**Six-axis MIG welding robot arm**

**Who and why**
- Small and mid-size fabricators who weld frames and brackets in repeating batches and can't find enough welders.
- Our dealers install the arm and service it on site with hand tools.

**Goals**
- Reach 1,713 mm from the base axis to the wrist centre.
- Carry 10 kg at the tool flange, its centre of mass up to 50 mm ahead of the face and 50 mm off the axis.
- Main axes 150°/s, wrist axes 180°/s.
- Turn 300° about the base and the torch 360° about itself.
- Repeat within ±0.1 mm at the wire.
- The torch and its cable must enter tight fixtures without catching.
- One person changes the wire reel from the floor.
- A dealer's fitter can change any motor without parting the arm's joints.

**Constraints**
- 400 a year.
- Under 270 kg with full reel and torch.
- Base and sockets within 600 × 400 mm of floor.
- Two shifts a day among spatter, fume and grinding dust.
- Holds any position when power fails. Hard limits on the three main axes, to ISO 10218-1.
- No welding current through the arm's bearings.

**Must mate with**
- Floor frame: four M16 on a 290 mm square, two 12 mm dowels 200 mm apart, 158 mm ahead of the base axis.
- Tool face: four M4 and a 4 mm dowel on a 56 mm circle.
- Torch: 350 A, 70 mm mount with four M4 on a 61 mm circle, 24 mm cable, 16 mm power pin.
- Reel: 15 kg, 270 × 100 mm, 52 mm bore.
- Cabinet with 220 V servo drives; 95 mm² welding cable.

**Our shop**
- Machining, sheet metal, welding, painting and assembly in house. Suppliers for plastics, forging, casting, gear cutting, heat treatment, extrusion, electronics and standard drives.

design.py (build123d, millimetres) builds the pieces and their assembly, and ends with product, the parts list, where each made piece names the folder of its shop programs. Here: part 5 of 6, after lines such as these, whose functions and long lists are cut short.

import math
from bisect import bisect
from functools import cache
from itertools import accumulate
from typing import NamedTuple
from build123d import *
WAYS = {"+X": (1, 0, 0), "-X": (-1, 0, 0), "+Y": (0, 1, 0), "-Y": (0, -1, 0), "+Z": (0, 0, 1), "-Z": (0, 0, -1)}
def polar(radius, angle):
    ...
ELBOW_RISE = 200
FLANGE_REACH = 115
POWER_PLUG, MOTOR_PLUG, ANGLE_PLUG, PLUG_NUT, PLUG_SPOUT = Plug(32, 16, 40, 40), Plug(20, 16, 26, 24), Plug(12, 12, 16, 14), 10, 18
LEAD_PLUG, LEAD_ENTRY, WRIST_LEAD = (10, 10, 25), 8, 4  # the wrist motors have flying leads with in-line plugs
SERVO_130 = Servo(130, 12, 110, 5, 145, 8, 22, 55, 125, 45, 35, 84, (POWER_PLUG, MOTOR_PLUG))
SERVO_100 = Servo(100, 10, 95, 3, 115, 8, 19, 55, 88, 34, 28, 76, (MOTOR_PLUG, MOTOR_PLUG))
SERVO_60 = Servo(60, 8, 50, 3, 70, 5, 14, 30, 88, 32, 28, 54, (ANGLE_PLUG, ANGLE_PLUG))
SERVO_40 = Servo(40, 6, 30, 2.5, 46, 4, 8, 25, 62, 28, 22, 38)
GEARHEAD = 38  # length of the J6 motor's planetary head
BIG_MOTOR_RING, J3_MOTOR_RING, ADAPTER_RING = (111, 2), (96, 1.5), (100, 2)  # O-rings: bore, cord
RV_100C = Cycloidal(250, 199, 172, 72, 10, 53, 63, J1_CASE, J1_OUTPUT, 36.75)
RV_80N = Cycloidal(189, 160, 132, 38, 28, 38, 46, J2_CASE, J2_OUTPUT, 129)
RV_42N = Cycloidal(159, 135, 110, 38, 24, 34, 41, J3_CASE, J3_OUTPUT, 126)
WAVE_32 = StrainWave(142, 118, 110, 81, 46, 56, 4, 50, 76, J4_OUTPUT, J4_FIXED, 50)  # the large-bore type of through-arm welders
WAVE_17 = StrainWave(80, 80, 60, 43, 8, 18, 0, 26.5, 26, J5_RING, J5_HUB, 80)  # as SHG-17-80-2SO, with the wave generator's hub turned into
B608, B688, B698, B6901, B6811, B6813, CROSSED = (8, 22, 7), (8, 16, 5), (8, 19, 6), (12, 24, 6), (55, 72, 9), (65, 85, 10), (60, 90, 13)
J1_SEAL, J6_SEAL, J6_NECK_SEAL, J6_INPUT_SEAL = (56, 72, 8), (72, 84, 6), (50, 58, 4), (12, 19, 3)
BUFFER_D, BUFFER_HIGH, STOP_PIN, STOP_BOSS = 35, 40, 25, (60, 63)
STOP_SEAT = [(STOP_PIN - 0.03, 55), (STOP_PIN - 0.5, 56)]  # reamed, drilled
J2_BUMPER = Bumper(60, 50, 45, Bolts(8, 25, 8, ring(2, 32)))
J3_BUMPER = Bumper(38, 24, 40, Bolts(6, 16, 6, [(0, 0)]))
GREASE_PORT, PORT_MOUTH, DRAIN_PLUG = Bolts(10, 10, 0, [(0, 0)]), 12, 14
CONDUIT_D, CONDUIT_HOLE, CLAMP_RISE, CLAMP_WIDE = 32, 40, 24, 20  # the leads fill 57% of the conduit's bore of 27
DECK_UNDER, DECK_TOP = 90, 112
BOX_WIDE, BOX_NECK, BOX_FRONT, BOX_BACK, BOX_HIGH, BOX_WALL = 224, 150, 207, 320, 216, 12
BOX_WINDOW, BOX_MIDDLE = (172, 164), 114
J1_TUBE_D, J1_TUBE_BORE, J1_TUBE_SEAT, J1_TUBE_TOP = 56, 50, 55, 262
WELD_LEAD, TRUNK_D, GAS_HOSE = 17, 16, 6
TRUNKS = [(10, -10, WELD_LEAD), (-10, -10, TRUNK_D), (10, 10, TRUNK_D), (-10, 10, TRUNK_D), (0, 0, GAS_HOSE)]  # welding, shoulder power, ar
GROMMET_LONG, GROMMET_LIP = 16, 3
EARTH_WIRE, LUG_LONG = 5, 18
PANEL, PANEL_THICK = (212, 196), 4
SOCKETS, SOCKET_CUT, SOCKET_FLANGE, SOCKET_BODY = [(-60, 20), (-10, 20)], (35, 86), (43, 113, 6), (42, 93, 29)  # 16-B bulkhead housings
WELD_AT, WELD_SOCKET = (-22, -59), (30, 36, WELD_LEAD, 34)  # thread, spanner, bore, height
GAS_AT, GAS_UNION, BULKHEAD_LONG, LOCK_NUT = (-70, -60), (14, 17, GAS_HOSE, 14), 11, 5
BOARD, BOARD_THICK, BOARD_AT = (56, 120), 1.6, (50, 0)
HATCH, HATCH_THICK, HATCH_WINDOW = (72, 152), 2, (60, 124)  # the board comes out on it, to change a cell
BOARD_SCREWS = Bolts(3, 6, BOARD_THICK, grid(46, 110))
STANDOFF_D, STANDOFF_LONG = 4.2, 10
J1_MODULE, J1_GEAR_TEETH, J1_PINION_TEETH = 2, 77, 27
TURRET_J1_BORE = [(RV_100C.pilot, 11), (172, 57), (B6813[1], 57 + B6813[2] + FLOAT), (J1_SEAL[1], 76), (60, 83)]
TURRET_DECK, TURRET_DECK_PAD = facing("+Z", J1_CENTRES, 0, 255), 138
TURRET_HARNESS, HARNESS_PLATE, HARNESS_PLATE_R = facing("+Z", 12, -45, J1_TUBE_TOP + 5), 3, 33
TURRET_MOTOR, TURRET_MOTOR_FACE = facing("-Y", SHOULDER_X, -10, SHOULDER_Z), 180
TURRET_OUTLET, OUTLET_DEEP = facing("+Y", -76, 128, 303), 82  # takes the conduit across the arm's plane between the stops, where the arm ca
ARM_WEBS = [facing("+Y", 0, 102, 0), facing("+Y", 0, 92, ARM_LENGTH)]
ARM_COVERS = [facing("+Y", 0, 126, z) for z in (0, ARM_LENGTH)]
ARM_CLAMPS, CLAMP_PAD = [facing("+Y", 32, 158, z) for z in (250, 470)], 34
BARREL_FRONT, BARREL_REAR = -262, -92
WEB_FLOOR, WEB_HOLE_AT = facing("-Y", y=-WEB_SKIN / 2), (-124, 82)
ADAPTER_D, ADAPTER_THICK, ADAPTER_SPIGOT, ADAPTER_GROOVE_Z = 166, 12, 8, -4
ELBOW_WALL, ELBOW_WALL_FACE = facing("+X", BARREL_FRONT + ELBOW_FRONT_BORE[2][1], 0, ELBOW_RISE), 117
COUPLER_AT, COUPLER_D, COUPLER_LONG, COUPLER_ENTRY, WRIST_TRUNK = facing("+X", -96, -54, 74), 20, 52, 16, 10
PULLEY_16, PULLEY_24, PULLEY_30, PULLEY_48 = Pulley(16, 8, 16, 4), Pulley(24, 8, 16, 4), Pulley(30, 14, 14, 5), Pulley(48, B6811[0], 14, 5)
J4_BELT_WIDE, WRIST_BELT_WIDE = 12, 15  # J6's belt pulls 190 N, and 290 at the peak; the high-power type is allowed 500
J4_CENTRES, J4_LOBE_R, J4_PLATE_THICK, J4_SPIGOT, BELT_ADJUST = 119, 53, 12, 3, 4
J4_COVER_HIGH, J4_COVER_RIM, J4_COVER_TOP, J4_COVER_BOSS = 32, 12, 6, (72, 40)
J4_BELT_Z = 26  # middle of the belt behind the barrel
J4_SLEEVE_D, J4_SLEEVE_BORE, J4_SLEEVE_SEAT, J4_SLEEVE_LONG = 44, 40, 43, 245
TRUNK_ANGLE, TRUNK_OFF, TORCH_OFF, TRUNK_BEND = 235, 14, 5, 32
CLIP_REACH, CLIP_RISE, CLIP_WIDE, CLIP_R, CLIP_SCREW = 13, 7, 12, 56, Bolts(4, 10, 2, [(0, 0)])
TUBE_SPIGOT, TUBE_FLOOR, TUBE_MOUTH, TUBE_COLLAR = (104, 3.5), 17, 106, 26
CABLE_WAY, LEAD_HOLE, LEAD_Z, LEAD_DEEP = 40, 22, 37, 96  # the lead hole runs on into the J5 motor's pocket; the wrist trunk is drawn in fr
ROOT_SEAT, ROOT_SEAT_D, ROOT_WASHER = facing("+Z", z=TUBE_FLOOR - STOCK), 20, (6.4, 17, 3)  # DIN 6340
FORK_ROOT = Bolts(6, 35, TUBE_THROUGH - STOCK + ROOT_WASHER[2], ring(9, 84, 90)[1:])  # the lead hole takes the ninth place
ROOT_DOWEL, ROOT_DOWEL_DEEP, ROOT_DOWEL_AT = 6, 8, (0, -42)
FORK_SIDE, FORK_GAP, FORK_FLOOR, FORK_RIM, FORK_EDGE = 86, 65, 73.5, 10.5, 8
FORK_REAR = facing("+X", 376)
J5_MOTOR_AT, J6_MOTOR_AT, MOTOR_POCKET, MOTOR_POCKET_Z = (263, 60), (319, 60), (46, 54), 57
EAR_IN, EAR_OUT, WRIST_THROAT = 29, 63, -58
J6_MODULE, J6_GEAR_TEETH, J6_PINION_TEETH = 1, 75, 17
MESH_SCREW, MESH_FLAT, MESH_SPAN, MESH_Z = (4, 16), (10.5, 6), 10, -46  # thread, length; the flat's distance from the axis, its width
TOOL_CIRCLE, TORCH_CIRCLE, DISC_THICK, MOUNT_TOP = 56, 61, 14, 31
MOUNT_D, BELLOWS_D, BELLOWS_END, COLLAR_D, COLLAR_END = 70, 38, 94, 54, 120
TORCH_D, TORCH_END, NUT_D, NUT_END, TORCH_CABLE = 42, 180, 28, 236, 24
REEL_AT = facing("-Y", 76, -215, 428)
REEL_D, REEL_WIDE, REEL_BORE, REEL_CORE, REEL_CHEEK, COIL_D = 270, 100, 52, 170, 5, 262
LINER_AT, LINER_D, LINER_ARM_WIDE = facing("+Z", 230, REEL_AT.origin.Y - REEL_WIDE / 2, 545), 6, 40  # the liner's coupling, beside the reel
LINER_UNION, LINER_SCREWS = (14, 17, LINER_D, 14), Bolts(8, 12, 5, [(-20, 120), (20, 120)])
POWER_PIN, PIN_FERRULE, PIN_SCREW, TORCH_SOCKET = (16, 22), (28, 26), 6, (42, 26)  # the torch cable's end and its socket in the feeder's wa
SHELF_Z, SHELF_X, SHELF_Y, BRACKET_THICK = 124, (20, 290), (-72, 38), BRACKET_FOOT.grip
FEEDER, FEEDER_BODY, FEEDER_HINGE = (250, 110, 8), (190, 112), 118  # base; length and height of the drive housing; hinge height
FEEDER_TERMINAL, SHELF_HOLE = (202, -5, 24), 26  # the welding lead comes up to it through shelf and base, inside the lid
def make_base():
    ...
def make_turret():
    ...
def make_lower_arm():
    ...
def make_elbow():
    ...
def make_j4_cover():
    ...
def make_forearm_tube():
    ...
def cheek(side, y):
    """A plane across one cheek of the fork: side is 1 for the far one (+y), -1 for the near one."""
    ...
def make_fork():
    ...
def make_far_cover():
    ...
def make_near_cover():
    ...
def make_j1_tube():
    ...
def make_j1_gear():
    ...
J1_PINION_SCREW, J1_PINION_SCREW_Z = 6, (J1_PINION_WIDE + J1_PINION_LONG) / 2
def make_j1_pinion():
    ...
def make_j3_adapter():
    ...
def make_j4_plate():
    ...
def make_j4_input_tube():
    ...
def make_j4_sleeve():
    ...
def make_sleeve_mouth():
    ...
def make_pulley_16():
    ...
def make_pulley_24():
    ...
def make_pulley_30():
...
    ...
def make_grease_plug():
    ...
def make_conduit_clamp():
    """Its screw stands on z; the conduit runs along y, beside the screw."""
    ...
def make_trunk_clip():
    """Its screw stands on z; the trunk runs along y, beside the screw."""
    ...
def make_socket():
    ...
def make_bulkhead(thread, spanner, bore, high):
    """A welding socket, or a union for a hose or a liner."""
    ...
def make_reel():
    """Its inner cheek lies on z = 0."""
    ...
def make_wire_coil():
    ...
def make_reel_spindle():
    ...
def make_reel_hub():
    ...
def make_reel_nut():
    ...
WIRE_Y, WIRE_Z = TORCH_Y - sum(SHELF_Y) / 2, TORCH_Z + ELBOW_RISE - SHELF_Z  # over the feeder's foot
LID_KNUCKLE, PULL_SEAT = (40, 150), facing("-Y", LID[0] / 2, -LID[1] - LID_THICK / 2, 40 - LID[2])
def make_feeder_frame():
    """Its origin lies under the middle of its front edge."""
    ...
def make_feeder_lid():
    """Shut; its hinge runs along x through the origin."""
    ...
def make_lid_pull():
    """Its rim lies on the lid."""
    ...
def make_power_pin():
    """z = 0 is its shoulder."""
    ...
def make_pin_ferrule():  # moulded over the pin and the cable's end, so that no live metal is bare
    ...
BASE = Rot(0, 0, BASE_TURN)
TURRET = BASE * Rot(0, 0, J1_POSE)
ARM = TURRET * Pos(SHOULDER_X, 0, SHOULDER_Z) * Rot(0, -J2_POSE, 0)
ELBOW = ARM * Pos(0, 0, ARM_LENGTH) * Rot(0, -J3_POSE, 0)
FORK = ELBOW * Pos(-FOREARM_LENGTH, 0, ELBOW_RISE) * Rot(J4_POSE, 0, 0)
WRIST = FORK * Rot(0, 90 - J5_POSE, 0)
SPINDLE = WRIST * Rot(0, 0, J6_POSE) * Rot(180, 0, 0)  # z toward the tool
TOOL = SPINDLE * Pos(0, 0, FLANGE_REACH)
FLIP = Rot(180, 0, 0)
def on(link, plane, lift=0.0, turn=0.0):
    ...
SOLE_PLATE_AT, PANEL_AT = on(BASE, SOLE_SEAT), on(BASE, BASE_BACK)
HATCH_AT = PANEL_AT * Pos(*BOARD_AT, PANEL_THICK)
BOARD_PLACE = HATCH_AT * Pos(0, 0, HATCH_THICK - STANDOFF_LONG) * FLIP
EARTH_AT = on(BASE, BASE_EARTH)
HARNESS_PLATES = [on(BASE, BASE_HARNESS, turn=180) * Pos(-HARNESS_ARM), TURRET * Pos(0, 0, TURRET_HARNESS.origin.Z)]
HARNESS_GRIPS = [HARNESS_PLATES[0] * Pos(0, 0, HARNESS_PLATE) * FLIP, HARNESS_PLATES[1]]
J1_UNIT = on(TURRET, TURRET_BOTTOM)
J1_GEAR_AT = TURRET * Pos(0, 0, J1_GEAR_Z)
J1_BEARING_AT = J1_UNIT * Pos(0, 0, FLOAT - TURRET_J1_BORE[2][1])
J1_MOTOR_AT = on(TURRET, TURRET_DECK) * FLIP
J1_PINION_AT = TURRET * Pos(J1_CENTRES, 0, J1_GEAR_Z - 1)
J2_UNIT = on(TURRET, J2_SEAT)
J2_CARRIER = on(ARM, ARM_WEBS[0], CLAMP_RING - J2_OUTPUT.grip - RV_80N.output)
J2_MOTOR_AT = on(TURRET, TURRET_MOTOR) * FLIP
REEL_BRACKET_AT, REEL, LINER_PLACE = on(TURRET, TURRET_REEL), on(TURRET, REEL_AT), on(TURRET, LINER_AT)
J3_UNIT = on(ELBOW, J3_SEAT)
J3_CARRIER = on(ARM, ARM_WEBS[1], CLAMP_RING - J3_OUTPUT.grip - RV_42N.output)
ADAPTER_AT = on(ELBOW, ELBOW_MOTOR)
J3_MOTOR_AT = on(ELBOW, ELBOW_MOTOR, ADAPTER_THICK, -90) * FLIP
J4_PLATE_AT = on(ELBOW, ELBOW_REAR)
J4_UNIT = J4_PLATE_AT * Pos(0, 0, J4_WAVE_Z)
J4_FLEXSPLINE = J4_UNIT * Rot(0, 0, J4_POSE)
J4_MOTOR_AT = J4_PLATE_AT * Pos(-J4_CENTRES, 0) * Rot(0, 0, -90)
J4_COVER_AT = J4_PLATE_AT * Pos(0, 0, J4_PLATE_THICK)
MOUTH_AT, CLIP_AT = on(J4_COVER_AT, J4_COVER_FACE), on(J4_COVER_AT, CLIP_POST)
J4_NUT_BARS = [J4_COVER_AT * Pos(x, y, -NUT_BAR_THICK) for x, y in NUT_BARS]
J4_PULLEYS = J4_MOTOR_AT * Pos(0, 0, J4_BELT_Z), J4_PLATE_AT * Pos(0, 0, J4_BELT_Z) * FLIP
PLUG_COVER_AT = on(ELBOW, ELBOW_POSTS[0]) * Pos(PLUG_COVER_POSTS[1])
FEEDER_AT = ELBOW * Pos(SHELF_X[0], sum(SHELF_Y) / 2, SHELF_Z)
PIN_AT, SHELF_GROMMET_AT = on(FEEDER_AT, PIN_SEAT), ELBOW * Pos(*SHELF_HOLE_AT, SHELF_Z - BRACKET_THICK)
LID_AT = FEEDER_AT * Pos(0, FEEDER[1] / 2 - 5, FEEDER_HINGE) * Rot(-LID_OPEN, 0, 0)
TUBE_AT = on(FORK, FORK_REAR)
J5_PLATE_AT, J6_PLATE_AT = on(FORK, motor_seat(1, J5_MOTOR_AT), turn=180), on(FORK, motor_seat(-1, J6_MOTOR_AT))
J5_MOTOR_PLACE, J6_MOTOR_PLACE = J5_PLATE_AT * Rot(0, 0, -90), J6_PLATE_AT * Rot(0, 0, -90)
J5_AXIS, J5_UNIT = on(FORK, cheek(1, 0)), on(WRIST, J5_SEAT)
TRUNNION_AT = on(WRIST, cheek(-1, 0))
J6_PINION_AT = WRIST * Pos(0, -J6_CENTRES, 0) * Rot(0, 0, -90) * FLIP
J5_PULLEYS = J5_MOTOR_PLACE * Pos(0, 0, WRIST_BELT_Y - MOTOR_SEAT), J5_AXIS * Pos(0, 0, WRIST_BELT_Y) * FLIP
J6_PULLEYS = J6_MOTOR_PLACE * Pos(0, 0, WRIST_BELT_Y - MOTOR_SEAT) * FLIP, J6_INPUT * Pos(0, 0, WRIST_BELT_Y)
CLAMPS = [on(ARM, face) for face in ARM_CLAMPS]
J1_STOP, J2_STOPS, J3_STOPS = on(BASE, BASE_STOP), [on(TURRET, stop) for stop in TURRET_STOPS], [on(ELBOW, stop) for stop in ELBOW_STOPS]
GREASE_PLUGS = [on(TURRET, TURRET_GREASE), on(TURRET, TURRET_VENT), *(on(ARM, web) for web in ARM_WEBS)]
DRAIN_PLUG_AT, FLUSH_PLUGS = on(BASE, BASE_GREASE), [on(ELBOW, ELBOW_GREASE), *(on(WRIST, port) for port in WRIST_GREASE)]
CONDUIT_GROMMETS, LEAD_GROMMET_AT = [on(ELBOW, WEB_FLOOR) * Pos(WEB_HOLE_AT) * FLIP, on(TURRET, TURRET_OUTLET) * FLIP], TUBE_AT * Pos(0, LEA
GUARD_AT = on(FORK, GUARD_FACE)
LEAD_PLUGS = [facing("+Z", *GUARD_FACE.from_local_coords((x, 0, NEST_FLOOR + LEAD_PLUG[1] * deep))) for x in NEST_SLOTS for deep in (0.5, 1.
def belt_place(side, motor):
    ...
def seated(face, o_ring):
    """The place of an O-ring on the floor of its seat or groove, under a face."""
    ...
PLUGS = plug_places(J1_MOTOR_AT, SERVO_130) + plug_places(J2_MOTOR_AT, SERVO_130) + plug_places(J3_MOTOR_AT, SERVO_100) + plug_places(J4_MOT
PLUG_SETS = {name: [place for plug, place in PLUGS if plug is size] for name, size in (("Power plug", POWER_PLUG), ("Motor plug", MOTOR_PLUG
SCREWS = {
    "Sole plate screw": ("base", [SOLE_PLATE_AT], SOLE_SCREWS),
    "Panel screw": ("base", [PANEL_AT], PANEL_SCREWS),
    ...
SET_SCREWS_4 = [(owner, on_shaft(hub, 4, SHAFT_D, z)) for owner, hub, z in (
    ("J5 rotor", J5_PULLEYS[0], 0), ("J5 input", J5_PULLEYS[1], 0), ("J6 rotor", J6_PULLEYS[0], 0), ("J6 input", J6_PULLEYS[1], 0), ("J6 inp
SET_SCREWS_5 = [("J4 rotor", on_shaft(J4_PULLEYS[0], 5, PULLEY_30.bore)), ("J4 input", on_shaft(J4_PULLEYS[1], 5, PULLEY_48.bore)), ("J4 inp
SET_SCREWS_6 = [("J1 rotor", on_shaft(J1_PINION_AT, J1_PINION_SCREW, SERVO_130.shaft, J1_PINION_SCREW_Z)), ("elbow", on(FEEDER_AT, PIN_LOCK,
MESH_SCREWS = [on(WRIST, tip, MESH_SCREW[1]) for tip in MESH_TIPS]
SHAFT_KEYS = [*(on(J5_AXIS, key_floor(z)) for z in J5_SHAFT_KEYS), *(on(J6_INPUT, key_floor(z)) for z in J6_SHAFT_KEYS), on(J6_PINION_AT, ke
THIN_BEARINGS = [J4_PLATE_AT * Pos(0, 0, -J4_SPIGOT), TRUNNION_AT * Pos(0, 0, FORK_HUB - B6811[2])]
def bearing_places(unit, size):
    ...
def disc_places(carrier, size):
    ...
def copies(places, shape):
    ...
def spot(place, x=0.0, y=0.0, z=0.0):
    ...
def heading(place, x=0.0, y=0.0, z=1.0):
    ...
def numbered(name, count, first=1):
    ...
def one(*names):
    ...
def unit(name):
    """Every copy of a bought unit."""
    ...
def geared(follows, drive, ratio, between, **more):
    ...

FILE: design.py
COUPLES = [
    geared("J1 gear", "J1", -RV_100C.ratio, one("J1 input sleeve", "J1 reducer carrier"), unit=True),
    geared("J1 rotor", "J1 gear", -J1_GEAR_TEETH / J1_PINION_TEETH, one("J1 pinion", "J1 centre gear")),
    geared("J2 rotor", "J2", RV_80N.ratio, one("J2 input gear", "J2 reducer carrier"), unit=True),
    geared("J3 rotor", "J3", -RV_42N.ratio, one("J3 input gear", "J3 reducer carrier"), unit=True),
    geared("J4 input", "J4", -WAVE_32.ratio, one("J4 wave generator", "J4 flexspline"), unit=True),
    {"follows": "J4 rotor", "drive": "J4 input", "between": one("Pulley 30", "Pulley 48"), "belt": "J4 belt-1"},
    geared("J5 input", "J5", -WAVE_17.ratio, one("J5 wave generator", "J5 flexspline"), unit=True),
    {"follows": "J5 rotor", "drive": "J5 input", "between": ["Pulley 24-1", "Pulley 24-2"], "belt": "J5 belt-1"},
    geared("J6 pinion", "J6", -J6_GEAR_TEETH / J6_PINION_TEETH, one("J6 pinion shaft", "J6 gear")),
    geared("J6 input", "J6 pinion", -1, numbered("Mitre gear", 2)),
    {"follows": "J6 rotor", "drive": "J6 input", "between": ["Pulley 16-1", "Pulley 24-3"], "belt": "J6 belt-1"},
]
# The motors give three times their rated torque for a start; where the gearing bears less, the drive's current limit sets the peak.
#       motor N m   ratio   efficiency   rpm at full speed   weight and payload, N m   seconds to full speed at full stretch
#   J1  9.55        104.8   0.8          2950 of 3000        0                         0.2
#   J2  9.55        129     0.8          3630 of 5000        710                       0.35
#   J3  3.18        126     0.8          3550 of 5000        240                       0.1
#   J4  1.27        80      0.7          4010 of 5000        19                        0.1
#   J6  0.48        33.1    0.82         4100 of 5000        11 allowed                0.2
# J2's motor gives 985 N m at the joint, and 810 at full speed; a start and a stop every 3 s at full stretch ask 840 rms. Its reducer's life sets the rating.
# At the joint: rated and peak N m, degrees a second
RATINGS = {"J1": (800, 2400, 169), "J2": (784, 1960, 169), "J3": (320, 960, 169), "J4": (70, 210, 301), "J5": (26, 56, 220), "J6": (13, 20, 743)}
DRIVES = [{"joint": axis, "by": one(f"{axis} stator", f"{axis} rotor"), "rated": rated, "peak": peak, "speed": speed, "brake": True, **({"with": "J5"} if axis == "J6" else {})}
          for axis, (rated, peak, speed) in RATINGS.items()]

# ================================================================ Order of assembly


def put(names, place=TURRET, travel=0, way=(0, 0, 1)):
    """A step that comes in along an axis of a place."""
    return {"put": names, "from": heading(place, *way), "travel": travel} if travel else {"put": names}


def fasten(name, face=None, past=2):
    _, faces, bolts = SCREWS[name]
    count = len(bolts.spots)
    names = numbered(name, count * len(faces)) if face is None else numbered(name, count, face * count + 1)
    return put(names, faces[face or 0], bolts.length + past)


def lock(d, k):
    """A set screw."""
    place = {4: SET_SCREWS_4, 5: SET_SCREWS_5, 6: SET_SCREWS_6}[d][k - 1][1]
    return put([f"Set screw M{d}-{k}"], place, 14)


def bearing(size, k):
    return [f"{size} inner ring-{k}", f"{size} outer ring-{k}"]


def aside(name, steps, place, travel, way=(0, 0, 1)):
    """A group that is built on the bench and then put in."""
    return [{"group": name, "steps": steps}, put([f"@{name}"], place, travel, way)]


def belt(axis):  # an endless belt, slipped over its pulleys while the motor is slid inward
    return {"put": one(f"{axis} belt"), "in_place": "wound"}


def key(k):
    return put([f"Key-{k}"], SHAFT_KEYS[k - 1], 4)


def bumper(axis, k):
    return put([f"{axis} bumper-{k}"], {"J2": J2_STOPS, "J3": J3_STOPS}[axis][k - 1], 10), fasten(f"{axis} bumper screw", k - 1)


def flush_plug(k):
    return put([f"Flush plug-{k}"], FLUSH_PLUGS[k - 1], 14)


def harness_grip(k, *way_in):
    return aside(f"harness grip {k}", [put([f"Harness plate-{k}"]), put([f"Harness grommet-{k}"], HARNESS_GRIPS[k - 1], 20, BACK)], HARNESS_PLATES[k - 1], *way_in)


BACK = (0, 0, -1)
TURRET_STEPS = [
    put(one("Turret")), put(one("J1 tube seal"), J1_UNIT, 80),
    *aside("J1 gearing", [put(unit("J1 reducer")), put(one("J1 centre gear"), J1_GEAR_AT, 40), fasten("J1 gear screw"), put(bearing(6813, 1), J1_GEAR_AT, 14)], J1_UNIT, 70),
    fasten("J1 case screw")]
WRIST_STEPS = [
    put(one("Wrist body")), put(one("J6 neck seal"), SPINDLE, 30), flush_plug(2), flush_plug(3),
    put(one("J5 flexspline", "J5 crossed rollers", "J5 circular spline"), J5_UNIT, 30), fasten("J5 output screw"), put(one("J5 seal"), J5_UNIT, 8)]
# The head is filled after the trunnion is in: the nose bearing on the J6 input shaft can't pass the pinion's mitre gear.
HEAD_STEPS = [
    *aside("pinion", [put(one("J6 pinion shaft")), put(bearing(6901, 2), J6_PINION_AT, 70, BACK), put(one("J6 spacer"), J6_PINION_AT, 60, BACK), put(one("Eccentric sleeve"), J6_PINION_AT, 65, BACK),
                      put(bearing(6901, 1), J6_PINION_AT, 30, BACK), put(one("Pinion shim"), J6_PINION_AT, 20, BACK), key(5), put(["Mitre gear-2"], J6_PINION_AT, 20, BACK), lock(4, 6)], J6_PINION_AT, 90),
    fasten("Retaining screw"),
    *aside("spindle", [put(one("J6 gear")), put(one("Gear dowel"), SPINDLE, 8), put(unit("J6 bearing"), SPINDLE, 28), put(one("Tool flange"), SPINDLE, 18),
                       fasten("Flange screw"), put(one("Flange dowel"), SPINDLE, 10)], SPINDLE, 40),
    *aside("cap", [put(one("Wrist cap")), put(one("J6 seal"), SPINDLE, 10)], SPINDLE, 35), fasten("Wrist cap screw"), put(numbered("Mesh screw", 2), MESH_SCREWS[0], MESH_SCREW[1] + 4)]
FORK_STEPS = [
    put(one("Fork")), *aside("wrist", WRIST_STEPS, FORK, 130, (-1, 0, 0)),
    *aside("J5 shaft", [put(one("J5 input shaft")), key(2), put(one("J5 wave generator"), J5_AXIS, 35, BACK), put(one("Generator spacer"), J5_AXIS, 18, BACK), put(bearing(688, 1), J5_AXIS, 8, BACK),
                        *aside("J5 cap", [put(one("J5 bearing cap")), put(bearing(698, 1), J5_AXIS, 22, BACK)], J5_AXIS, 40)], J5_AXIS, 60), fasten("J5 spline screw"), fasten("J5 cap screw"),
    *aside("trunnion", [put(one("J6 trunnion")), put(bearing(6811, 2), TRUNNION_AT, 20, BACK), put(bearing(608, 1), TRUNNION_AT, 20, BACK), put(one("J6 input seal"), TRUNNION_AT, 6),
                        *aside("J6 shaft", [put(one("J6 input shaft")), key(3), put(one("Mitre gear"), TRUNNION_AT, 45, BACK), lock(4, 5), put(one("Input shim"), TRUNNION_AT, 35),
                                            put(bearing(688, 2), TRUNNION_AT, 8, BACK)], TRUNNION_AT, 40, BACK)], TRUNNION_AT, 60), fasten("Trunnion screw"),
    *HEAD_STEPS,
    *aside("J5 drive", [put(unit("J5 motor")), put(["Motor plate-1"], J5_PLATE_AT, 30), fasten("Wrist motor screw", 0), put(["Pulley 24-1"], J5_PLATE_AT, 20), lock(4, 1)], J5_PLATE_AT, 135),
    key(1), put(["Pulley 24-2"], J5_AXIS, 20), lock(4, 2), belt("J5"), fasten("Motor plate screw", 0),
    *aside("J6 drive", [put(unit("J6 motor")), put(["Motor plate-2"], J6_PLATE_AT, 30), fasten("Wrist motor screw", 1), put(one("Pulley 16"), J6_PLATE_AT, 20), lock(4, 3)], J6_PLATE_AT, 170),
    put(one("Pulley spacer"), TRUNNION_AT, 25), key(4), put(["Pulley 24-3"], TRUNNION_AT, 20), lock(4, 4), belt("J6"), fasten("Motor plate screw", 1),
    put(one("Lead guard"), J5_AXIS, 30), fasten("Lead guard screw"), *(put([plug], J5_AXIS, 25) for plug in numbered("Lead plug", 4)),
    put(one("Far side cover"), J5_AXIS, 20), fasten("Far cover screw"), put(one("Near side cover"), TRUNNION_AT, 20), fasten("Near cover screw"),
    put(one("Fork dowel"), TUBE_AT, 12), put(one("Forearm tube"), TUBE_AT, 12), put(numbered("Fork washer", len(FORK_ROOT.spots)), TUBE_AT, 10), fasten("Fork screw"), put(one("Lead grommet"), TUBE_AT, TUBE_FLOOR + 2),
    put(unit("J4 reducer"), TUBE_AT, 10), fasten("J4 output screw"),
    *aside("J4 tube", [put(one("J4 input tube")), put(bearing(6811, 1), TUBE_AT, 40)], TUBE_AT, 25), lock(5, 3)]
ELBOW_STEPS = [
    put(one("Elbow housing")), put(unit("J3 reducer"), J3_UNIT, 70), fasten("J3 case screw"),
    *aside("adapter", [put(one("J3 motor adapter")), {"put": one("Adapter O-ring"), "in_place": "opened"}], ADAPTER_AT, 10), fasten("Adapter screw"), put(one("J3 motor O-ring"), ADAPTER_AT, 4),
    put(unit("J3 motor"), ADAPTER_AT, 60), fasten("J3 motor screw"), fasten("J3 draw bolt"), flush_plug(1), put(one("Conduit grommet"), ADAPTER_AT, 20), *bumper("J3", 2)]
ORDER = [
    put(one("Base")), put(one("J1 cable tube"), travel=25), put(one("Stop pin"), J1_STOP, STOP_SEAT[0][1] + 2), put(one("Buffer"), J1_STOP, BUFFER_HIGH + 2), put(one("Drain plug"), DRAIN_PLUG_AT, 14),
    put(one("Earth lug"), EARTH_AT, 8), fasten("Earth screw"), *harness_grip(1, 130, (0, -0.15, 1)), fasten("Harness grip screw"),
    *aside("turret", TURRET_STEPS, TURRET, 160), fasten("J1 output screw"),
    *harness_grip(2, 20), fasten("Harness plate screw"), put(one("Motor O-ring"), travel=4),
    *aside("J1 drive", [put(unit("J1 motor")), put(one("J1 pinion"), J1_MOTOR_AT, 50), lock(J1_PINION_SCREW, 1)], TURRET, 60), fasten("J1 motor screw"), put(one("Grease plug"), travel=12),
    put(unit("J2 reducer"), J2_UNIT, 70), fasten("J2 case screw"), put(["Motor O-ring-2", "Grease plug-2"], J2_MOTOR_AT, 12, BACK),
    put(unit("J2 motor"), J2_MOTOR_AT, 60, BACK), fasten("J2 motor screw"), fasten("J2 draw bolt"),
    *bumper("J2", 1), *bumper("J2", 2), put(["Conduit grommet-2"], J2_UNIT, 20), put(one("Lower arm"), J2_UNIT, 40), put(one("J2 clamp ring"), J2_UNIT, 30), fasten("J2 output screw"),
    *aside("elbow", ELBOW_STEPS, ADAPTER_AT, 20), put(one("J3 clamp ring"), J2_UNIT, 40), fasten("J3 output screw"), put(numbered("Grease plug", 2, 3), J2_UNIT, 40),
    put(numbered("Hub cover", 2), J2_UNIT, 10), fasten("Hub cover screw"), put(numbered("Conduit clamp", 2), J2_UNIT, 10), fasten("Clamp screw"),
    *aside("forearm", FORK_STEPS, TUBE_AT, 220, BACK), put(one("J4 clamp ring"), J4_PLATE_AT, 145), fasten("J4 spline screw"),
    put(one("J4 motor plate"), J4_PLATE_AT, 45), fasten("J4 plate screw"),
    put(numbered("Nut bar", 2), J4_PLATE_AT, 8), put(unit("J4 motor"), J4_PLATE_AT, 35, BACK), put(one("Pulley 30", "Pulley 48"), J4_PLATE_AT, 20), lock(5, 1), lock(5, 2), belt("J4"), fasten("J4 motor screw", past=150),
    *aside("J4 cover", [put(one("J4 belt cover")), put(one("J4 cable sleeve"), J4_PLATE_AT, 20, BACK)], J4_PLATE_AT, 240), fasten("J4 cover screw"),
    *bumper("J3", 1), put(one("Sleeve mouth"), MOUTH_AT, 10), fasten("Mouth screw"), put(one("Trunk clip"), CLIP_AT, 10), fasten("Clip screw"),
    *(put([f"{name}-{k}"], place, 12) for name, places in PLUG_SETS.items() for k, place in enumerate(places, 1)),
    put(one("Wrist coupler"), PLUG_COVER_AT, 20), put(one("Plug cover"), PLUG_COVER_AT, 35), fasten("Plug cover screw"),
    *aside("panel", [put(one("Connector plate")), put(one("Power socket", "Encoder socket", "Welding socket", "Gas union"), PANEL_AT, 20), fasten("Socket screw"),
                     put(one("Welding socket nut", "Gas union nut"), PANEL_AT, 12, BACK)], PANEL_AT, 40), fasten("Panel screw"), put(one("Sole plate"), SOLE_PLATE_AT, 10), fasten("Sole plate screw"),
    *aside("hatch", [put(one("Battery hatch")), put(numbered("Standoff", 4), PANEL_AT, 12), put(one("Battery board"), PANEL_AT, 10, BACK), fasten("Board screw")], PANEL_AT, 40), fasten("Hatch screw"),
    *aside("feeder", [put(one("Feeder bracket")), put(one("Shelf grommet"), ELBOW, 12, BACK), put(unit("feeder"), ELBOW, 10), fasten("Feeder screw")], ELBOW, 20, (1, 0, 0)), fasten("Feeder bracket screw"),
    put(unit("power pin"), ELBOW, POWER_PIN[1] + 2, (-1, 0, 0)), lock(PIN_SCREW, 2),
    *aside("reel holder", [put(one("Reel bracket")), put(unit("hub"), REEL, 10), fasten("Spindle screw"), put(one("Liner arm"), REEL, 10, BACK), fasten("Liner arm screw"),
                           put(one("Liner coupling"), LINER_PLACE, 14), put(one("Liner coupling nut"), LINER_PLACE, 10, BACK)], REEL, 20), fasten("Reel bracket screw"),
    put(unit("reel"), REEL, 125), put(one("Reel nut"), REEL, 20),
    put(one("Wrist cable bush"), TOOL, 62), put(one("Insulating disc"), TOOL, 12), fasten("Disc screw"), put(unit("torch"), TOOL, 10), fasten("Torch screw"),
    {"put": one("Torch sleeve"), "in_place": "opened"},
]

# ================================================================ Cables where they run inside

X, Y, Z = (Vector(WAYS[way]) for way in ("+X", "+Y", "+Z"))
FRAMES = {"base": BASE, "turret": TURRET, "lower arm": ARM, "elbow": ELBOW, "forearm": FORK, "wrist": WRIST, "flange": WRIST}


def via(link, point, way):
    """A point of a cable in a link's own coordinates, and the way that it runs there."""
    return [link, spot(FRAMES[link], *point), heading(FRAMES[link], *way)]


def at(link, place, point, way):
    """The same in the coordinates of a piece on that link."""
    return [link, spot(place, *point), heading(place, *way)]


def into_plug(link, k):
    size, place = PLUGS[k]
    return at(link, place, (PLUG_SPOUT, 0, size.long / 2), -X) if size is ANGLE_PLUG else at(link, place, (0, 0, size.long), -Z)


def cable(d, *through, finish="black rubber"):
    return {"d": d, "finish": finish, "through": list(through)}


def trunk(k, *start):
    """From the connector plate through the base's grip, in a loose loop on the sole plate, and up the tube to the turret's grip.
    It lies untwisted at the middle of J1's range; 167 degrees over its free 700 mm are 240 a metre."""
    x, y, d = TRUNKS[k]
    side, low, turn = (1 if y >= 0 else -1), LOOP_Z - x, LOOP_R if y else LOOP_R - 2
    grip = lambda link, place, *way: [at(link, place, (*way, z), Z) for z in (-GROMMET_LIP - 2, GROMMET_LONG + 4)]
    loop = [((55, y + side * (2 * turn - 4), low + 2), (-1, 0.25 * side, -0.1)), ((LOOP_X, y + 2 * side * turn, low), -X), ((LOOP_X - turn, y + side * turn, low), -side * Y),
            ((LOOP_X, y, low + 4), (1, 0, 0.25)), ((x, y, DECK_UNDER), Z)]
    return d, *start, *grip("base", HARNESS_GRIPS[0], -y, -x), *(via("base", *point) for point in loop), *grip("turret", HARNESS_GRIPS[1], x, y)


def from_panel(where, behind, down=0.0, way=-X):
    return via("base", (BOX_BACK + PANEL_THICK - behind, where[0], BOX_MIDDLE + where[1] - down), way)


def wrist_lead(k, end, *through):
    """To an end of an in-line plug: 1 the trunk's, -1 the motor's."""
    return cable(WRIST_LEAD, *(via("forearm", *point) for point in through), *(via("forearm", LEAD_PLUGS[k].offset(end * (LEAD_PLUG[2] / 2 - deep)).origin, -end * Z) for deep in (0, LEAD_ENTRY)))


def trunk_branch(k, lane, back, over):
    """Along a lane (x, z) under the J6 motor, up behind the nest at x = back, and over into a plug; the bows cross at different depths, y = over."""
    (x, y, middle), (lane_x, lane_z) = LEAD_PLUGS[k].origin, lane
    top = middle + LEAD_PLUG[2] / 2
    return wrist_lead(k, 1, (WRIST_LEADS, -X), ((lane_x, WRIST_LEADS[0] - lane_x, lane_z), Y), ((lane_x, over - LEAD_BEND, lane_z), Y), ((back, over, lane_z + LEAD_BEND), Z),
                      ((back, over, top), Z), (((x + back) / 2, over, top + (back - x) / 2), (-1, (y - over) / LEAD_BEND / 2, 0)))


def in_sleeve(off, x):
    """In the J4 sleeve, on the trunk's side of the axis, or for a negative distance on the other."""
    y, z = polar(off, TRUNK_ANGLE)
    return via("elbow", (x, y, ELBOW_RISE + z), -X)


LOOP_R, LOOP_X, LOOP_Z, SOCKET_DEEP = 52, -49, 26.5, 14
SOCKET_BACK, BRANCH, JUNCTION = BOX_BACK + PANEL_THICK - SOCKET_DEEP, TURRET_HARNESS.origin.Z + GROMMET_LONG + 4, (WEB_HOLE_AT[0], -44, WEB_HOLE_AT[1])
POWER_AT, SIGNAL_AT = ((x, y, BRANCH) for x, y, _ in (TRUNKS[1], TRUNKS[3]))
CONDUIT_START = TURRET_OUTLET.offset(-GROMMET_LONG - 20).origin
CONDUIT_AT = (ARM_CLAMPS[0].origin.X + CLAMP_RISE + 6, ARM_CLAMPS[0].origin.Y + CLAMP_RISE)
WRIST_LEADS, LEAD_BEND = (FORK_REAR.origin.X - 25, 0, LEAD_Z), 13
MOUTH_X = BARREL_REAR + J4_PLATE_THICK + J4_COVER_BOSS[1]
SLEEVE_END = MOUTH_X - J4_SLEEVE_LONG
GREEN_YELLOW, GAS_BLACK = "#7fae2a plastic", "#1c1c1e plastic"

# The cabinet stands apart: six servo drives, the 24 V supply, and a two-channel safety relay whose stop button cuts the drives and lets the brakes fall.
# Rails:
#   220 V three-phase from each drive: J1 11 A (33 peak) and J2 17 A (34 at its torque limit) on 2.5 mm2, J3 7 A (21) on 1.5 mm2, by the power socket's 40 A poles;
#     J4 2.8 A (8.4), J5, J6 1.2 A (3.6) on 0.75 mm2, by its 10 A poles. Plugs: J1, J2 50 A; J3 25 A; J4 12 A; J5, J6 5 A
#   24 V 4 A from the cabinet's brake outputs, one for each axis, in the motors' power leads; 24 V 5 A for the feeder's motor and gas valve; by the power socket
#   5 V 1 A and the serial lines from the drives' encoder inputs, and the collision switch's 24 V safety input, by the encoder socket
#   3.6 V from the battery board, for the encoders' turn counters; each cell has its fuse
#   earth from the power socket to its own screw in the base, and in every motor's power lead to its housing
#   welding current, 350 A on 95 mm2 (430 A at full duty), from the power source by the welding socket; shielding gas, 20 litres a minute, from the union to the feeder's valve
# Each trunk and the conduit is a bundle of loose cores, which can twist; it is drawn as one cable, and its branches start at one point
# The conduit's loops round J2 and J3 are 600 and 480 long, between grips that lie 430 and 390 apart at most.
# The J4 belt runs round the cable way: to change it, part the wrist coupler, draw the torch cable, take off the feeder with its bracket, J3's upper bumper and the belt cover, and zero J4 to J6 afterwards.
CABLES = [
    cable(*trunk(1, from_panel(SOCKETS[0], SOCKET_DEEP, 34, (-1, 1.1, -0.8)))),  # shoulder power: J1, J2 and their brakes
    cable(*trunk(2, from_panel(SOCKETS[0], SOCKET_DEEP, 16, (-0.45, 1, -1))), via("turret", (-5, -40, 346), (-0.45, -1, 0.1)), via("turret", (-63, -73, 327), (-1, 0.25, -0.5)),
          via("turret", (-97, -12, 302), (0.15, 1, 0.05)), via("turret", CONDUIT_START - 4 * X, Y)),  # arm power: J3 to J6, their brakes and the feeder, into the conduit
    cable(*trunk(3, from_panel(SOCKETS[1], SOCKET_DEEP, 34, (-1, 0.4, -0.6)))),  # signal trunk: six encoders, the collision switch
    cable(11, via("turret", SIGNAL_AT, Z), via("turret", (-10, 6, 347), (-0.2, -0.2, 1)), via("turret", (-48, -14, 372), (-1, -0.4, -0.25)), via("turret", (-78, -14, 332), (0, 0.5, -1)),
          via("turret", CONDUIT_START + 8 * X - 55 * Y, Y), via("turret", CONDUIT_START + 8 * X, Y)),  # its branch into the conduit
    cable(5, via("base", (SOCKET_BACK - 6, BOARD_AT[0] - 18, 150), -X), via("base", (SOCKET_BACK - 72, 11, 150), -Y), via("base", (SOCKET_BACK, SOCKETS[1][0], 150), X)),  # battery board to the encoders, with slack for the hatch
    cable(EARTH_WIRE, from_panel(SOCKETS[0], SOCKET_DEEP, -30), via("base", (222, -50, 110), (-1, 0.2, -0.6)), via("base", (160, -12, 76), (-1, 0.45, -0.1)),
          at("base", EARTH_AT, (LUG_LONG, 0, EARTH_WIRE - 1), (-1, 0, -0.6)), finish=GREEN_YELLOW),  # earth
    cable(*trunk(4, from_panel(GAS_AT, BULKHEAD_LONG)), via("turret", (-30, -22, 325), (-1, -0.6, 0)), via("turret", (-74, 10, 296), Y), via("turret", CONDUIT_START + 3 * X - 10 * Z, Y),
          finish=GAS_BLACK),  # gas hose, into the conduit
    cable(10, via("turret", POWER_AT, Z), via("turret", (10, -50, 360), (0.3, -0.8, 0.5)), via("turret", (90, -84, 385), X), via("turret", (225, -82, 398), X), via("turret", (266, -41, 402), Y),
          into_plug("turret", 0)),  # J1 motor and brake
    cable(7, via("turret", SIGNAL_AT, Z), via("turret", (8, -35, 400), (0.3, -0.7, 0.6)), via("turret", (90, -66, 442), X), via("turret", (185, -64, 442), X), via("turret", (217, -32, 442), Y),
          into_plug("turret", 1)),  # J1 encoder
    cable(10, via("turret", POWER_AT, Z), via("turret", (-12, -45, 400), (0, -0.7, 0.7)), via("turret", (-10, -116, 452), (0, -1, 0.3)), into_plug("turret", 2)),  # J2 motor and brake
    cable(7, via("turret", SIGNAL_AT, Z), via("turret", (-16, -40, 425), (0, -0.7, 0.7)), via("turret", (0, -150, 470), -Y), via("turret", (-50, -196, 459), -X), into_plug("turret", 3)),  # J2 encoder
    cable(CONDUIT_D, via("turret", CONDUIT_START, Y), via("turret", TURRET_OUTLET.offset(GROMMET_LIP).origin, Y), via("turret", (-176, 237, 330), (-1, 0.05, 0.45)),
          via("lower arm", (-84, 217, -10), (0.05, -0.2, 1)), via("lower arm", (-16, 194, 104), (1, -0.15, 0.7)),
          *(via("lower arm", (*CONDUIT_AT, face.origin.Z + way * CLAMP_WIDE / 2), Z) for face in ARM_CLAMPS for way in (-1, 1)), via("lower arm", (46, 184, 550), (-0.5, 0, 1)),
          via("elbow", (-55, 182, -56), (-1, -0.05, 0.3)), via("elbow", (-131, 146, 28), (-0.2, -0.8, 1)), via("elbow", (JUNCTION[0], 20, JUNCTION[2]), -Y),
          via("elbow", JUNCTION, -Y)),  # conduit to the elbow: J3 to J6, the feeder, the gas hose, the collision switch
    cable(9, via("elbow", JUNCTION, -Y), via("elbow", (-121, -79, 41), (0.3, -0.1, -1)), via("elbow", (-76, -130, -90), (0.1, -0.2, -1)), via("elbow", (-38, -143, -130), X), into_plug("elbow", 4)),  # J3 motor and brake
    cable(7, via("elbow", JUNCTION, -Y), via("elbow", (-135, -77, 40), (0.2, -0.15, -1)), via("elbow", (-66, -160, -78), (0.2, -0.3, -1)), via("elbow", (-32, -174, -110), X), into_plug("elbow", 5)),  # J3 encoder
    cable(7, via("elbow", JUNCTION, (-0.6, -0.3, 1)), via("elbow", (-172, -62, 132), (-1, -0.4, 0.7)), into_plug("elbow", 6)),  # J4 motor and brake
    cable(6, via("elbow", JUNCTION, (-1, -0.2, 0.7)), via("elbow", (-196, -60, 128), (-1, -0.3, 0.6)), into_plug("elbow", 7)),  # J4 encoder
    cable(WRIST_TRUNK, via("elbow", JUNCTION, (1, -1, -0.8)), *(via("elbow", COUPLER_AT.offset(along).origin, X) for along in (-2, COUPLER_ENTRY))),  # wrist trunk, to its coupler

    cable(WRIST_TRUNK, *(via("elbow", COUPLER_AT.offset(COUPLER_LONG + along).origin, X) for along in (-COUPLER_ENTRY, 2)),
          via("elbow", (MOUTH_X + TRUNK_BEND, -54, 108), Z), *(at("elbow", CLIP_AT, (CLIP_REACH, y, CLIP_RISE), Y) for y in (-CLIP_WIDE / 2, CLIP_R - TRUNK_OFF - TRUNK_BEND)),
          *(in_sleeve(TRUNK_OFF, x) for x in (MOUTH_X, SLEEVE_END)), via("forearm", (485, -45, 5), (-1, -0.2, 1)),
          via("forearm", (400, 0, LEAD_Z), -X), via("forearm", WRIST_LEADS, -X)),  # from the coupler to J5 and J6; the bow in the forearm tube is its slack for J4
    trunk_branch(0, (329.5, 34), 329.5, 81),  # J5 motor and brake
    wrist_lead(0, -1, ((271, -1, 37), X), ((287, 1, 37), (1, 0.2, 0)), ((300.5, 17, 35), Y), ((301, 72, 32.2), (0.1, 1, 0))),
    trunk_branch(1, (333.6, 34), 330, 90.5),  # J5 encoder
    wrist_lead(1, -1, ((271, -26, 37), (1, 1.4, 0)), ((290, -5, 35), (1, 0.45, 0)), ((305, 17, 34), Y), ((305, 82, 32.2), (-0.1, 1, 0))),
    trunk_branch(2, (338, 39), 339.5, 85.5),  # J6 motor and brake
    wrist_lead(2, -1, ((312, 48, 36), (-0.25, 1, -0.2)), ((310.2, 62, 33), (0, 1, -0.1)), ((311, 73, 32.2), (0.3, 1, 0))),
    trunk_branch(3, (338, 35), 339.5, 95),  # J6 encoder
    wrist_lead(3, -1, ((318, 73, 35), (-0.1, 1, -0.65)), ((316.5, 82.5, 32.2), (-0.12, 1, 0))),
    cable(8, via("elbow", JUNCTION, (1, -0.2, 0.8)), via("elbow", (-76, -48, 117), (1, 0, 0.1)), via("elbow", (-21, -64, 124), (1, -0.1, 0.3)), via("elbow", (SHELF_X[0], -62, 140), X)),  # feeder, collision switch
    cable(GAS_HOSE, via("elbow", JUNCTION, (1, -0.5, 0.8)), via("elbow", (-76, -57, 116), (1, -0.1, 0.1)), via("elbow", (-26, -70, 132), (1, 0, 0.7)), via("elbow", (SHELF_X[0], -62, 164), X),
          finish=GAS_BLACK),  # gas hose, to the feeder's valve
    cable(*trunk(0, from_panel(WELD_AT, -10), from_panel(WELD_AT, BULKHEAD_LONG)),
          via("turret", (26, -63, 345), (0.4, -1, 0.05)), via("turret", (150, -116, 322), X), via("turret", (275, -116, 400), Z), via("turret", (180, -108, 472), -X),
          via("turret", (84, -80, 575), (-0.3, 0.1, 1)), via("turret", (14, -62, 800), (-0.28, 0, 1)),
          at("elbow", SHELF_GROMMET_AT, (0, 0, -20), Z), at("elbow", FEEDER_AT, FEEDER_TERMINAL, Z),
          finish="#b0242c plastic"),  # welding current to the feeder; the bight behind the reel is its slack for J2 and J3
    cable(1.2, via("turret", (REEL_AT.origin.X + COIL_D / 2, LINER_AT.origin.Y, REEL_AT.origin.Z - 10), (0.15, 0, 1)), at("turret", LINER_PLACE, (0, 0, 0), Z), finish="copper"),  # the wire, off the coil
    cable(LINER_D, *(at("turret", LINER_PLACE, (0, 0, z), Z) for z in (0, 20)), via("turret", (180, -262, 700), (-0.8, 0, 1)), via("turret", (0, -250, 806), (-1, 0.2, 0)),
          via("turret", (-105, -165, 790), (0.2, 1, 0)), via("turret", (206, -100, 868), (1, 0, 0.45)), via("elbow", (686, -100, -52), Z), via("elbow", (506, -70, 126), (-1, 0.2, 0.5)),
          at("elbow", FEEDER_AT, (FEEDER_BODY[0] + 22, WIRE_Y, WIRE_Z), -X)),  # wire liner, from its coupling by the reel to the feeder's inlet
    cable(TORCH_CABLE, *(at("elbow", PIN_AT, (0, 0, z), Z) for z in (PIN_FERRULE[1] / 3, PIN_FERRULE[1])),
          *(in_sleeve(-TORCH_OFF, x) for x in (MOUTH_X, SLEEVE_END)), via("forearm", (400, 0, 0), -X),
          via("forearm", (260, 0, -4), -X), via("forearm", (85, 0, 40), -X), via("wrist", (0, 0, WRIST_THROAT - 2), -Z),
          via("flange", (0, 0, -FLANGE_REACH - BELLOWS_END), -Z)),  # torch cable: wire, gas, current and the collision switch's pair; the bow between the fork's cheeks is its slack for a straight wrist
    cable(6, via("flange", (-27, 4, -FLANGE_REACH - MOUNT_TOP), -Z), via("flange", (-21, 25, -FLANGE_REACH - 105), -Z),
          via("flange", (-TORCH_D / 2, 4, -FLANGE_REACH - 160), (0.8, 0, -1))),  # collision switch to the torch body, under the sleeve; its bow round the bellows is its slack
]

SHOW = [
    {"move": {"J1": -35, "J2": 22, "J3": 8, "J4": 25, "J5": -35, "J6": 60}, "seconds": 1.5},
    {"move": {"J1": 10, "J2": 30, "J3": -4, "J4": -25, "J5": -30, "J6": 100, "reel": 120}, "seconds": 2, "steady": True},
    {"move": {"J1": 45, "J2": -15, "J3": 15, "J4": -70, "J5": -60, "J6": -110}, "seconds": 1.5},
    {"move": {"J1": 0, "J2": 0, "J3": 0, "J4": 0, "J5": 0, "J6": 0}, "seconds": 1.2},
]


if __name__ == "__main__":
    assembly = Compound(children=[
        BASE * make_base(),  # Base-1
        SOLE_PLATE_AT * make_sole_plate(),  # Sole plate-1
        Pos(0, 0, DECK_UNDER) * make_j1_tube(),  # J1 cable tube-1
        *copies(HARNESS_GRIPS, make_grommet(J1_TUBE_BORE, GROMMET_LONG, 5, TRUNKS)),  # Harness grommet
        EARTH_AT * make_earth_lug(),  # Earth lug-1
        PANEL_AT * make_connector_plate(),  # Connector plate-1
        PANEL_AT * Pos(*SOCKETS[0], PANEL_THICK) * make_socket(),  # Power socket-1
        PANEL_AT * Pos(*SOCKETS[1], PANEL_THICK) * make_socket(),  # Encoder socket-1
        PANEL_AT * Pos(*WELD_AT, PANEL_THICK) * make_bulkhead(*WELD_SOCKET),  # Welding socket-1
        PANEL_AT * Pos(WELD_AT) * FLIP * make_nut(*WELD_SOCKET[:2], LOCK_NUT),  # Welding socket nut-1
        PANEL_AT * Pos(*GAS_AT, PANEL_THICK) * make_bulkhead(*GAS_UNION),  # Gas union-1
        PANEL_AT * Pos(GAS_AT) * FLIP * make_nut(*GAS_UNION[:2], LOCK_NUT),  # Gas union nut-1
        HATCH_AT * make_battery_hatch(),  # Battery hatch-1
        *copies([HATCH_AT * Pos(x, y, HATCH_THICK) * FLIP for x, y in BOARD_SCREWS.spots], make_ring(BOARD_SCREWS.d, STANDOFF_D + 0.05, STANDOFF_LONG, 0)),  # Standoff
        BOARD_PLACE * make_battery_board(),  # Battery board-1
        J1_STOP * Pos(0, 0, -STOP_SEAT[0][1]) * make_ring(0, STOP_PIN, STOP_SEAT[0][1] + BUFFER_HIGH, 1),  # Stop pin-1
        J1_STOP * make_ring(STOP_PIN - 0.4, BUFFER_D, BUFFER_HIGH, 0.8),  # Buffer-1
        *copies(J2_STOPS, make_bumper(J2_BUMPER)),  # J2 bumper
        *copies(J3_STOPS, make_bumper(J3_BUMPER)),  # J3 bumper
        DRAIN_PLUG_AT * make_set_screw(DRAIN_PLUG, GREASE_PORT.length),  # Drain plug-1
        *copies(FLUSH_PLUGS, make_set_screw(GREASE_PORT.d)),  # Flush plug
        *copies(GREASE_PLUGS, make_grease_plug()),  # Grease plug
        *copies(PLUG_SETS["Power plug"], make_plug(POWER_PLUG)),  # Power plug
        *copies(PLUG_SETS["Motor plug"], make_plug(MOTOR_PLUG)),  # Motor plug
        *copies(PLUG_SETS["Angle plug"], make_angle_plug()),  # Angle plug
        *copies([on(FORK, place) for place in LEAD_PLUGS], make_lead_plug()),  # Lead plug
        TURRET * make_turret(),  # Turret-1
        *copies(HARNESS_PLATES, make_harness_plate()),  # Harness plate
        *copies([seated(on(TURRET, face), BIG_MOTOR_RING) for face in (TURRET_DECK, TURRET_MOTOR)], make_o_ring(*BIG_MOTOR_RING)),  # Motor O-ring
        J1_UNIT * make_rv_case(RV_100C),  # J1 reducer case-1
        J1_UNIT * make_rv_carrier(RV_100C),  # J1 reducer carrier-1
        *copies(bearing_places(J1_UNIT, RV_100C), make_rv_bearing(RV_100C)),  # J1 main bearing
        *copies(disc_places(J1_UNIT, RV_100C), make_cycloid_disc(RV_100C)),  # J1 cycloid disc
        J1_UNIT * Pos(0, 0, RV_100C.front - 6) * make_rv_seal(RV_100C),  # J1 output seal-1
        J1_UNIT * Pos(0, 0, -5) * make_o_ring(*pilot_ring(RV_100C)),  # J1 O-ring-1
        seated(J1_UNIT * Pos(0, 0, RV_100C.output), carrier_ring(RV_100C)) * make_o_ring(*carrier_ring(RV_100C)),  # J1 carrier O-ring-1
        J1_GEAR_AT * make_input_sleeve(),  # J1 input sleeve-1
        J1_GEAR_AT * make_j1_gear(),  # J1 centre gear-1
        J1_BEARING_AT * make_inner_ring(B6813),  # 6813 inner ring-1
        J1_BEARING_AT * make_outer_ring(B6813),  # 6813 outer ring-1
        J1_UNIT * Pos(0, 0, -TURRET_J1_BORE[3][1]) * make_ring(*J1_SEAL),  # J1 tube seal-1
        J1_MOTOR_AT * make_stator(SERVO_130),  # J1 stator-1
        J1_MOTOR_AT * make_rotor(SERVO_130),  # J1 rotor-1
        J1_MOTOR_AT * make_brake(SERVO_130),  # J1 brake-1
        J1_MOTOR_AT * make_encoder(SERVO_130),  # J1 encoder-1
        J1_PINION_AT * make_j1_pinion(),  # J1 pinion-1
        *copies([place for _, place in SET_SCREWS_6], make_set_screw(6)),  # Set screw M6
        J2_UNIT * make_rv_case(RV_80N),  # J2 reducer case-1
        J2_CARRIER * make_rv_carrier(RV_80N),  # J2 reducer carrier-1
        *copies(bearing_places(J2_UNIT, RV_80N), make_rv_bearing(RV_80N)),  # J2 main bearing
        *copies(disc_places(J2_CARRIER, RV_80N), make_cycloid_disc(RV_80N)),  # J2 cycloid disc
        J2_UNIT * Pos(0, 0, RV_80N.front - 6) * make_rv_seal(RV_80N),  # J2 output seal-1
        J2_UNIT * Pos(0, 0, -5) * make_o_ring(*pilot_ring(RV_80N)),  # J2 O-ring-1
        seated(J2_CARRIER * Pos(0, 0, RV_80N.output), carrier_ring(RV_80N)) * make_o_ring(*carrier_ring(RV_80N)),  # J2 carrier O-ring-1
        J2_MOTOR_AT * make_input_gear(SERVO_130),  # J2 input gear-1
        J2_MOTOR_AT * make_stator(SERVO_130),  # J2 stator-1
        J2_MOTOR_AT * make_rotor(SERVO_130),  # J2 rotor-1
        J2_MOTOR_AT * make_brake(SERVO_130),  # J2 brake-1
        J2_MOTOR_AT * make_encoder(SERVO_130),  # J2 encoder-1
        REEL_BRACKET_AT * make_reel_bracket(),  # Reel bracket-1
        REEL_BRACKET_AT * make_liner_arm(),  # Liner arm-1
        LINER_PLACE * make_bulkhead(*LINER_UNION),  # Liner coupling-1
        LINER_PLACE * Pos(0, 0, -LINER_ARM_THICK) * FLIP * make_nut(*LINER_UNION[:2], LOCK_NUT),  # Liner coupling nut-1
        REEL * make_reel_spindle(),  # Reel spindle-1
        REEL * make_reel_hub(),  # Reel hub-1
        REEL * make_reel(),  # Reel-1
        REEL * Pos(0, 0, REEL_CHEEK) * make_wire_coil(),  # Wire coil-1
        REEL * Pos(0, 0, REEL_WIDE) * make_reel_nut(),  # Reel nut-1
        ARM * make_lower_arm(),  # Lower arm-1
        on(ARM, ARM_WEBS[0]) * make_j2_clamp_ring(),  # J2 clamp ring-1
        on(ARM, ARM_WEBS[1]) * make_j3_clamp_ring(),  # J3 clamp ring-1
        *copies([on(ARM, face) for face in ARM_COVERS], make_hub_cover()),  # Hub cover
        *copies(CLAMPS, make_conduit_clamp()),  # Conduit clamp
        ELBOW * make_elbow(),  # Elbow housing-1
        J3_UNIT * make_rv_case(RV_42N),  # J3 reducer case-1
        J3_CARRIER * make_rv_carrier(RV_42N),  # J3 reducer carrier-1
        *copies(bearing_places(J3_UNIT, RV_42N), make_rv_bearing(RV_42N)),  # J3 main bearing
        *copies(disc_places(J3_CARRIER, RV_42N), make_cycloid_disc(RV_42N)),  # J3 cycloid disc
        J3_UNIT * Pos(0, 0, RV_42N.front - 6) * make_rv_seal(RV_42N),  # J3 output seal-1
        J3_UNIT * Pos(0, 0, -5) * make_o_ring(*pilot_ring(RV_42N)),  # J3 O-ring-1
        seated(J3_CARRIER * Pos(0, 0, RV_42N.output), carrier_ring(RV_42N)) * make_o_ring(*carrier_ring(RV_42N)),  # J3 carrier O-ring-1
        J3_MOTOR_AT * make_input_gear(SERVO_100),  # J3 input gear-1
        ADAPTER_AT * make_j3_adapter(),  # J3 motor adapter-1
        ADAPTER_AT * Pos(0, 0, ADAPTER_GROOVE_Z) * make_o_ring(*ADAPTER_RING),  # Adapter O-ring-1
        seated(ADAPTER_AT * Pos(0, 0, ADAPTER_THICK), J3_MOTOR_RING) * make_o_ring(*J3_MOTOR_RING),  # J3 motor O-ring-1
        J3_MOTOR_AT * make_stator(SERVO_100),  # J3 stator-1
        J3_MOTOR_AT * make_rotor(SERVO_100),  # J3 rotor-1
        J3_MOTOR_AT * make_brake(SERVO_100),  # J3 brake-1
        J3_MOTOR_AT * make_encoder(SERVO_100),  # J3 encoder-1
        J4_FLEXSPLINE * make_flexspline(WAVE_32),  # J4 flexspline-1
        J4_UNIT * Pos(0, 0, 1) * make_wave_bearing(WAVE_32),  # J4 crossed rollers-1
        J4_UNIT * make_circular_spline(WAVE_32),  # J4 circular spline-1
        J4_UNIT * make_wave_generator(WAVE_32),  # J4 wave generator-1
        on(ELBOW, ELBOW_WALL) * make_j4_clamp_ring(),  # J4 clamp ring-1
        J4_PLATE_AT * make_j4_input_tube(),  # J4 input tube-1
        J4_PLATE_AT * make_j4_plate(),  # J4 motor plate-1
        *copies(THIN_BEARINGS, make_inner_ring(B6811)),  # 6811 inner ring
        *copies(THIN_BEARINGS, make_outer_ring(B6811)),  # 6811 outer ring
        J4_MOTOR_AT * make_stator(SERVO_60),  # J4 stator-1
        J4_MOTOR_AT * make_rotor(SERVO_60),  # J4 rotor-1
        J4_MOTOR_AT * make_brake(SERVO_60),  # J4 brake-1
        J4_MOTOR_AT * make_encoder(SERVO_60),  # J4 encoder-1
        *copies(J4_NUT_BARS, make_nut_bar()),  # Nut bar
        J4_PULLEYS[0] * make_pulley_30(),  # Pulley 30-1
        J4_PULLEYS[1] * make_pulley_48(),  # Pulley 48-1
        J4_PLATE_AT * Pos(0, 0, J4_BELT_Z) * Rot(0, 0, 180) * make_belt(PULLEY_30, PULLEY_48, J4_CENTRES, J4_BELT_WIDE),  # J4 belt-1
        J4_COVER_AT * make_j4_cover(),  # J4 belt cover-1
        J4_COVER_AT * Pos(0, 0, J4_COVER_BOSS[1]) * FLIP * make_j4_sleeve(),  # J4 cable sleeve-1
        MOUTH_AT * make_sleeve_mouth(),  # Sleeve mouth-1
        CLIP_AT * make_trunk_clip(),  # Trunk clip-1
        PLUG_COVER_AT * make_plug_cover(),  # Plug cover-1
        *copies(CONDUIT_GROMMETS, make_grommet(CONDUIT_HOLE, GROMMET_LONG, 2, [(0, 0, CONDUIT_D)])),  # Conduit grommet
        on(ELBOW, COUPLER_AT) * make_coupler(),  # Wrist coupler-1
        ELBOW * make_feeder_bracket(),  # Feeder bracket-1
        FEEDER_AT * make_feeder_frame(),  # Feeder frame-1
        LID_AT * make_feeder_lid(),  # Feeder lid-1
        on(LID_AT, PULL_SEAT) * make_lid_pull(),  # Lid pull-1
        PIN_AT * make_power_pin(),  # Power pin-1
        PIN_AT * make_pin_ferrule(),  # Pin ferrule-1
        SHELF_GROMMET_AT * make_grommet(SHELF_HOLE, BRACKET_THICK, 2, [(0, 0, WELD_LEAD)]),  # Shelf grommet-1
        TUBE_AT * make_forearm_tube(),  # Forearm tube-1
        LEAD_GROMMET_AT * make_grommet(LEAD_HOLE, TUBE_FLOOR, 2, [(0, 0, WRIST_TRUNK)]),  # Lead grommet-1
        FORK * make_fork(),  # Fork-1
        *copies([on(TUBE_AT, ROOT_SEAT) * Pos(at) for at in FORK_ROOT.spots], make_ring(*ROOT_WASHER)),  # Fork washer
        GUARD_AT * make_lead_guard(),  # Lead guard-1
        TUBE_AT * Pos(*ROOT_DOWEL_AT, -TUBE_SPIGOT[1] - ROOT_DOWEL_DEEP) * make_ring(0, ROOT_DOWEL, 2 * ROOT_DOWEL_DEEP, 0.6),  # Fork dowel-1
        on(FORK, cheek(1, FORK_SIDE)) * make_far_cover(),  # Far side cover-1
        on(FORK, cheek(-1, FORK_SIDE)) * make_near_cover(),  # Near side cover-1
        *copies([J5_PLATE_AT, J6_PLATE_AT], make_motor_plate()),  # Motor plate
        J5_MOTOR_PLACE * make_stator(SERVO_40),  # J5 stator-1
        J5_MOTOR_PLACE * make_rotor(SERVO_40),  # J5 rotor-1
        J5_MOTOR_PLACE * make_brake(SERVO_40),  # J5 brake-1
        J5_MOTOR_PLACE * make_encoder(SERVO_40),  # J5 encoder-1
        J6_MOTOR_PLACE * make_gearhead(),  # J6 gearhead-1
        J6_MOTOR_PLACE * make_stator(SERVO_40, GEARHEAD),  # J6 stator-1
        J6_MOTOR_PLACE * make_rotor(SERVO_40, GEARHEAD),  # J6 rotor-1
        J6_MOTOR_PLACE * make_brake(SERVO_40, GEARHEAD),  # J6 brake-1
        J6_MOTOR_PLACE * make_encoder(SERVO_40, GEARHEAD),  # J6 encoder-1
        J6_PULLEYS[0] * make_pulley_16(),  # Pulley 16-1
        *copies([*J5_PULLEYS, J6_PULLEYS[1]], make_pulley_24()),  # Pulley 24
        belt_place(1, J5_MOTOR_AT) * make_belt(PULLEY_24, PULLEY_24, math.hypot(*J5_MOTOR_AT), WRIST_BELT_WIDE),  # J5 belt-1
        belt_place(-1, J6_MOTOR_AT) * make_belt(PULLEY_16, PULLEY_24, math.hypot(*J6_MOTOR_AT), WRIST_BELT_WIDE),  # J6 belt-1
        *copies([place for _, place in SET_SCREWS_4], make_set_screw(4)),  # Set screw M4
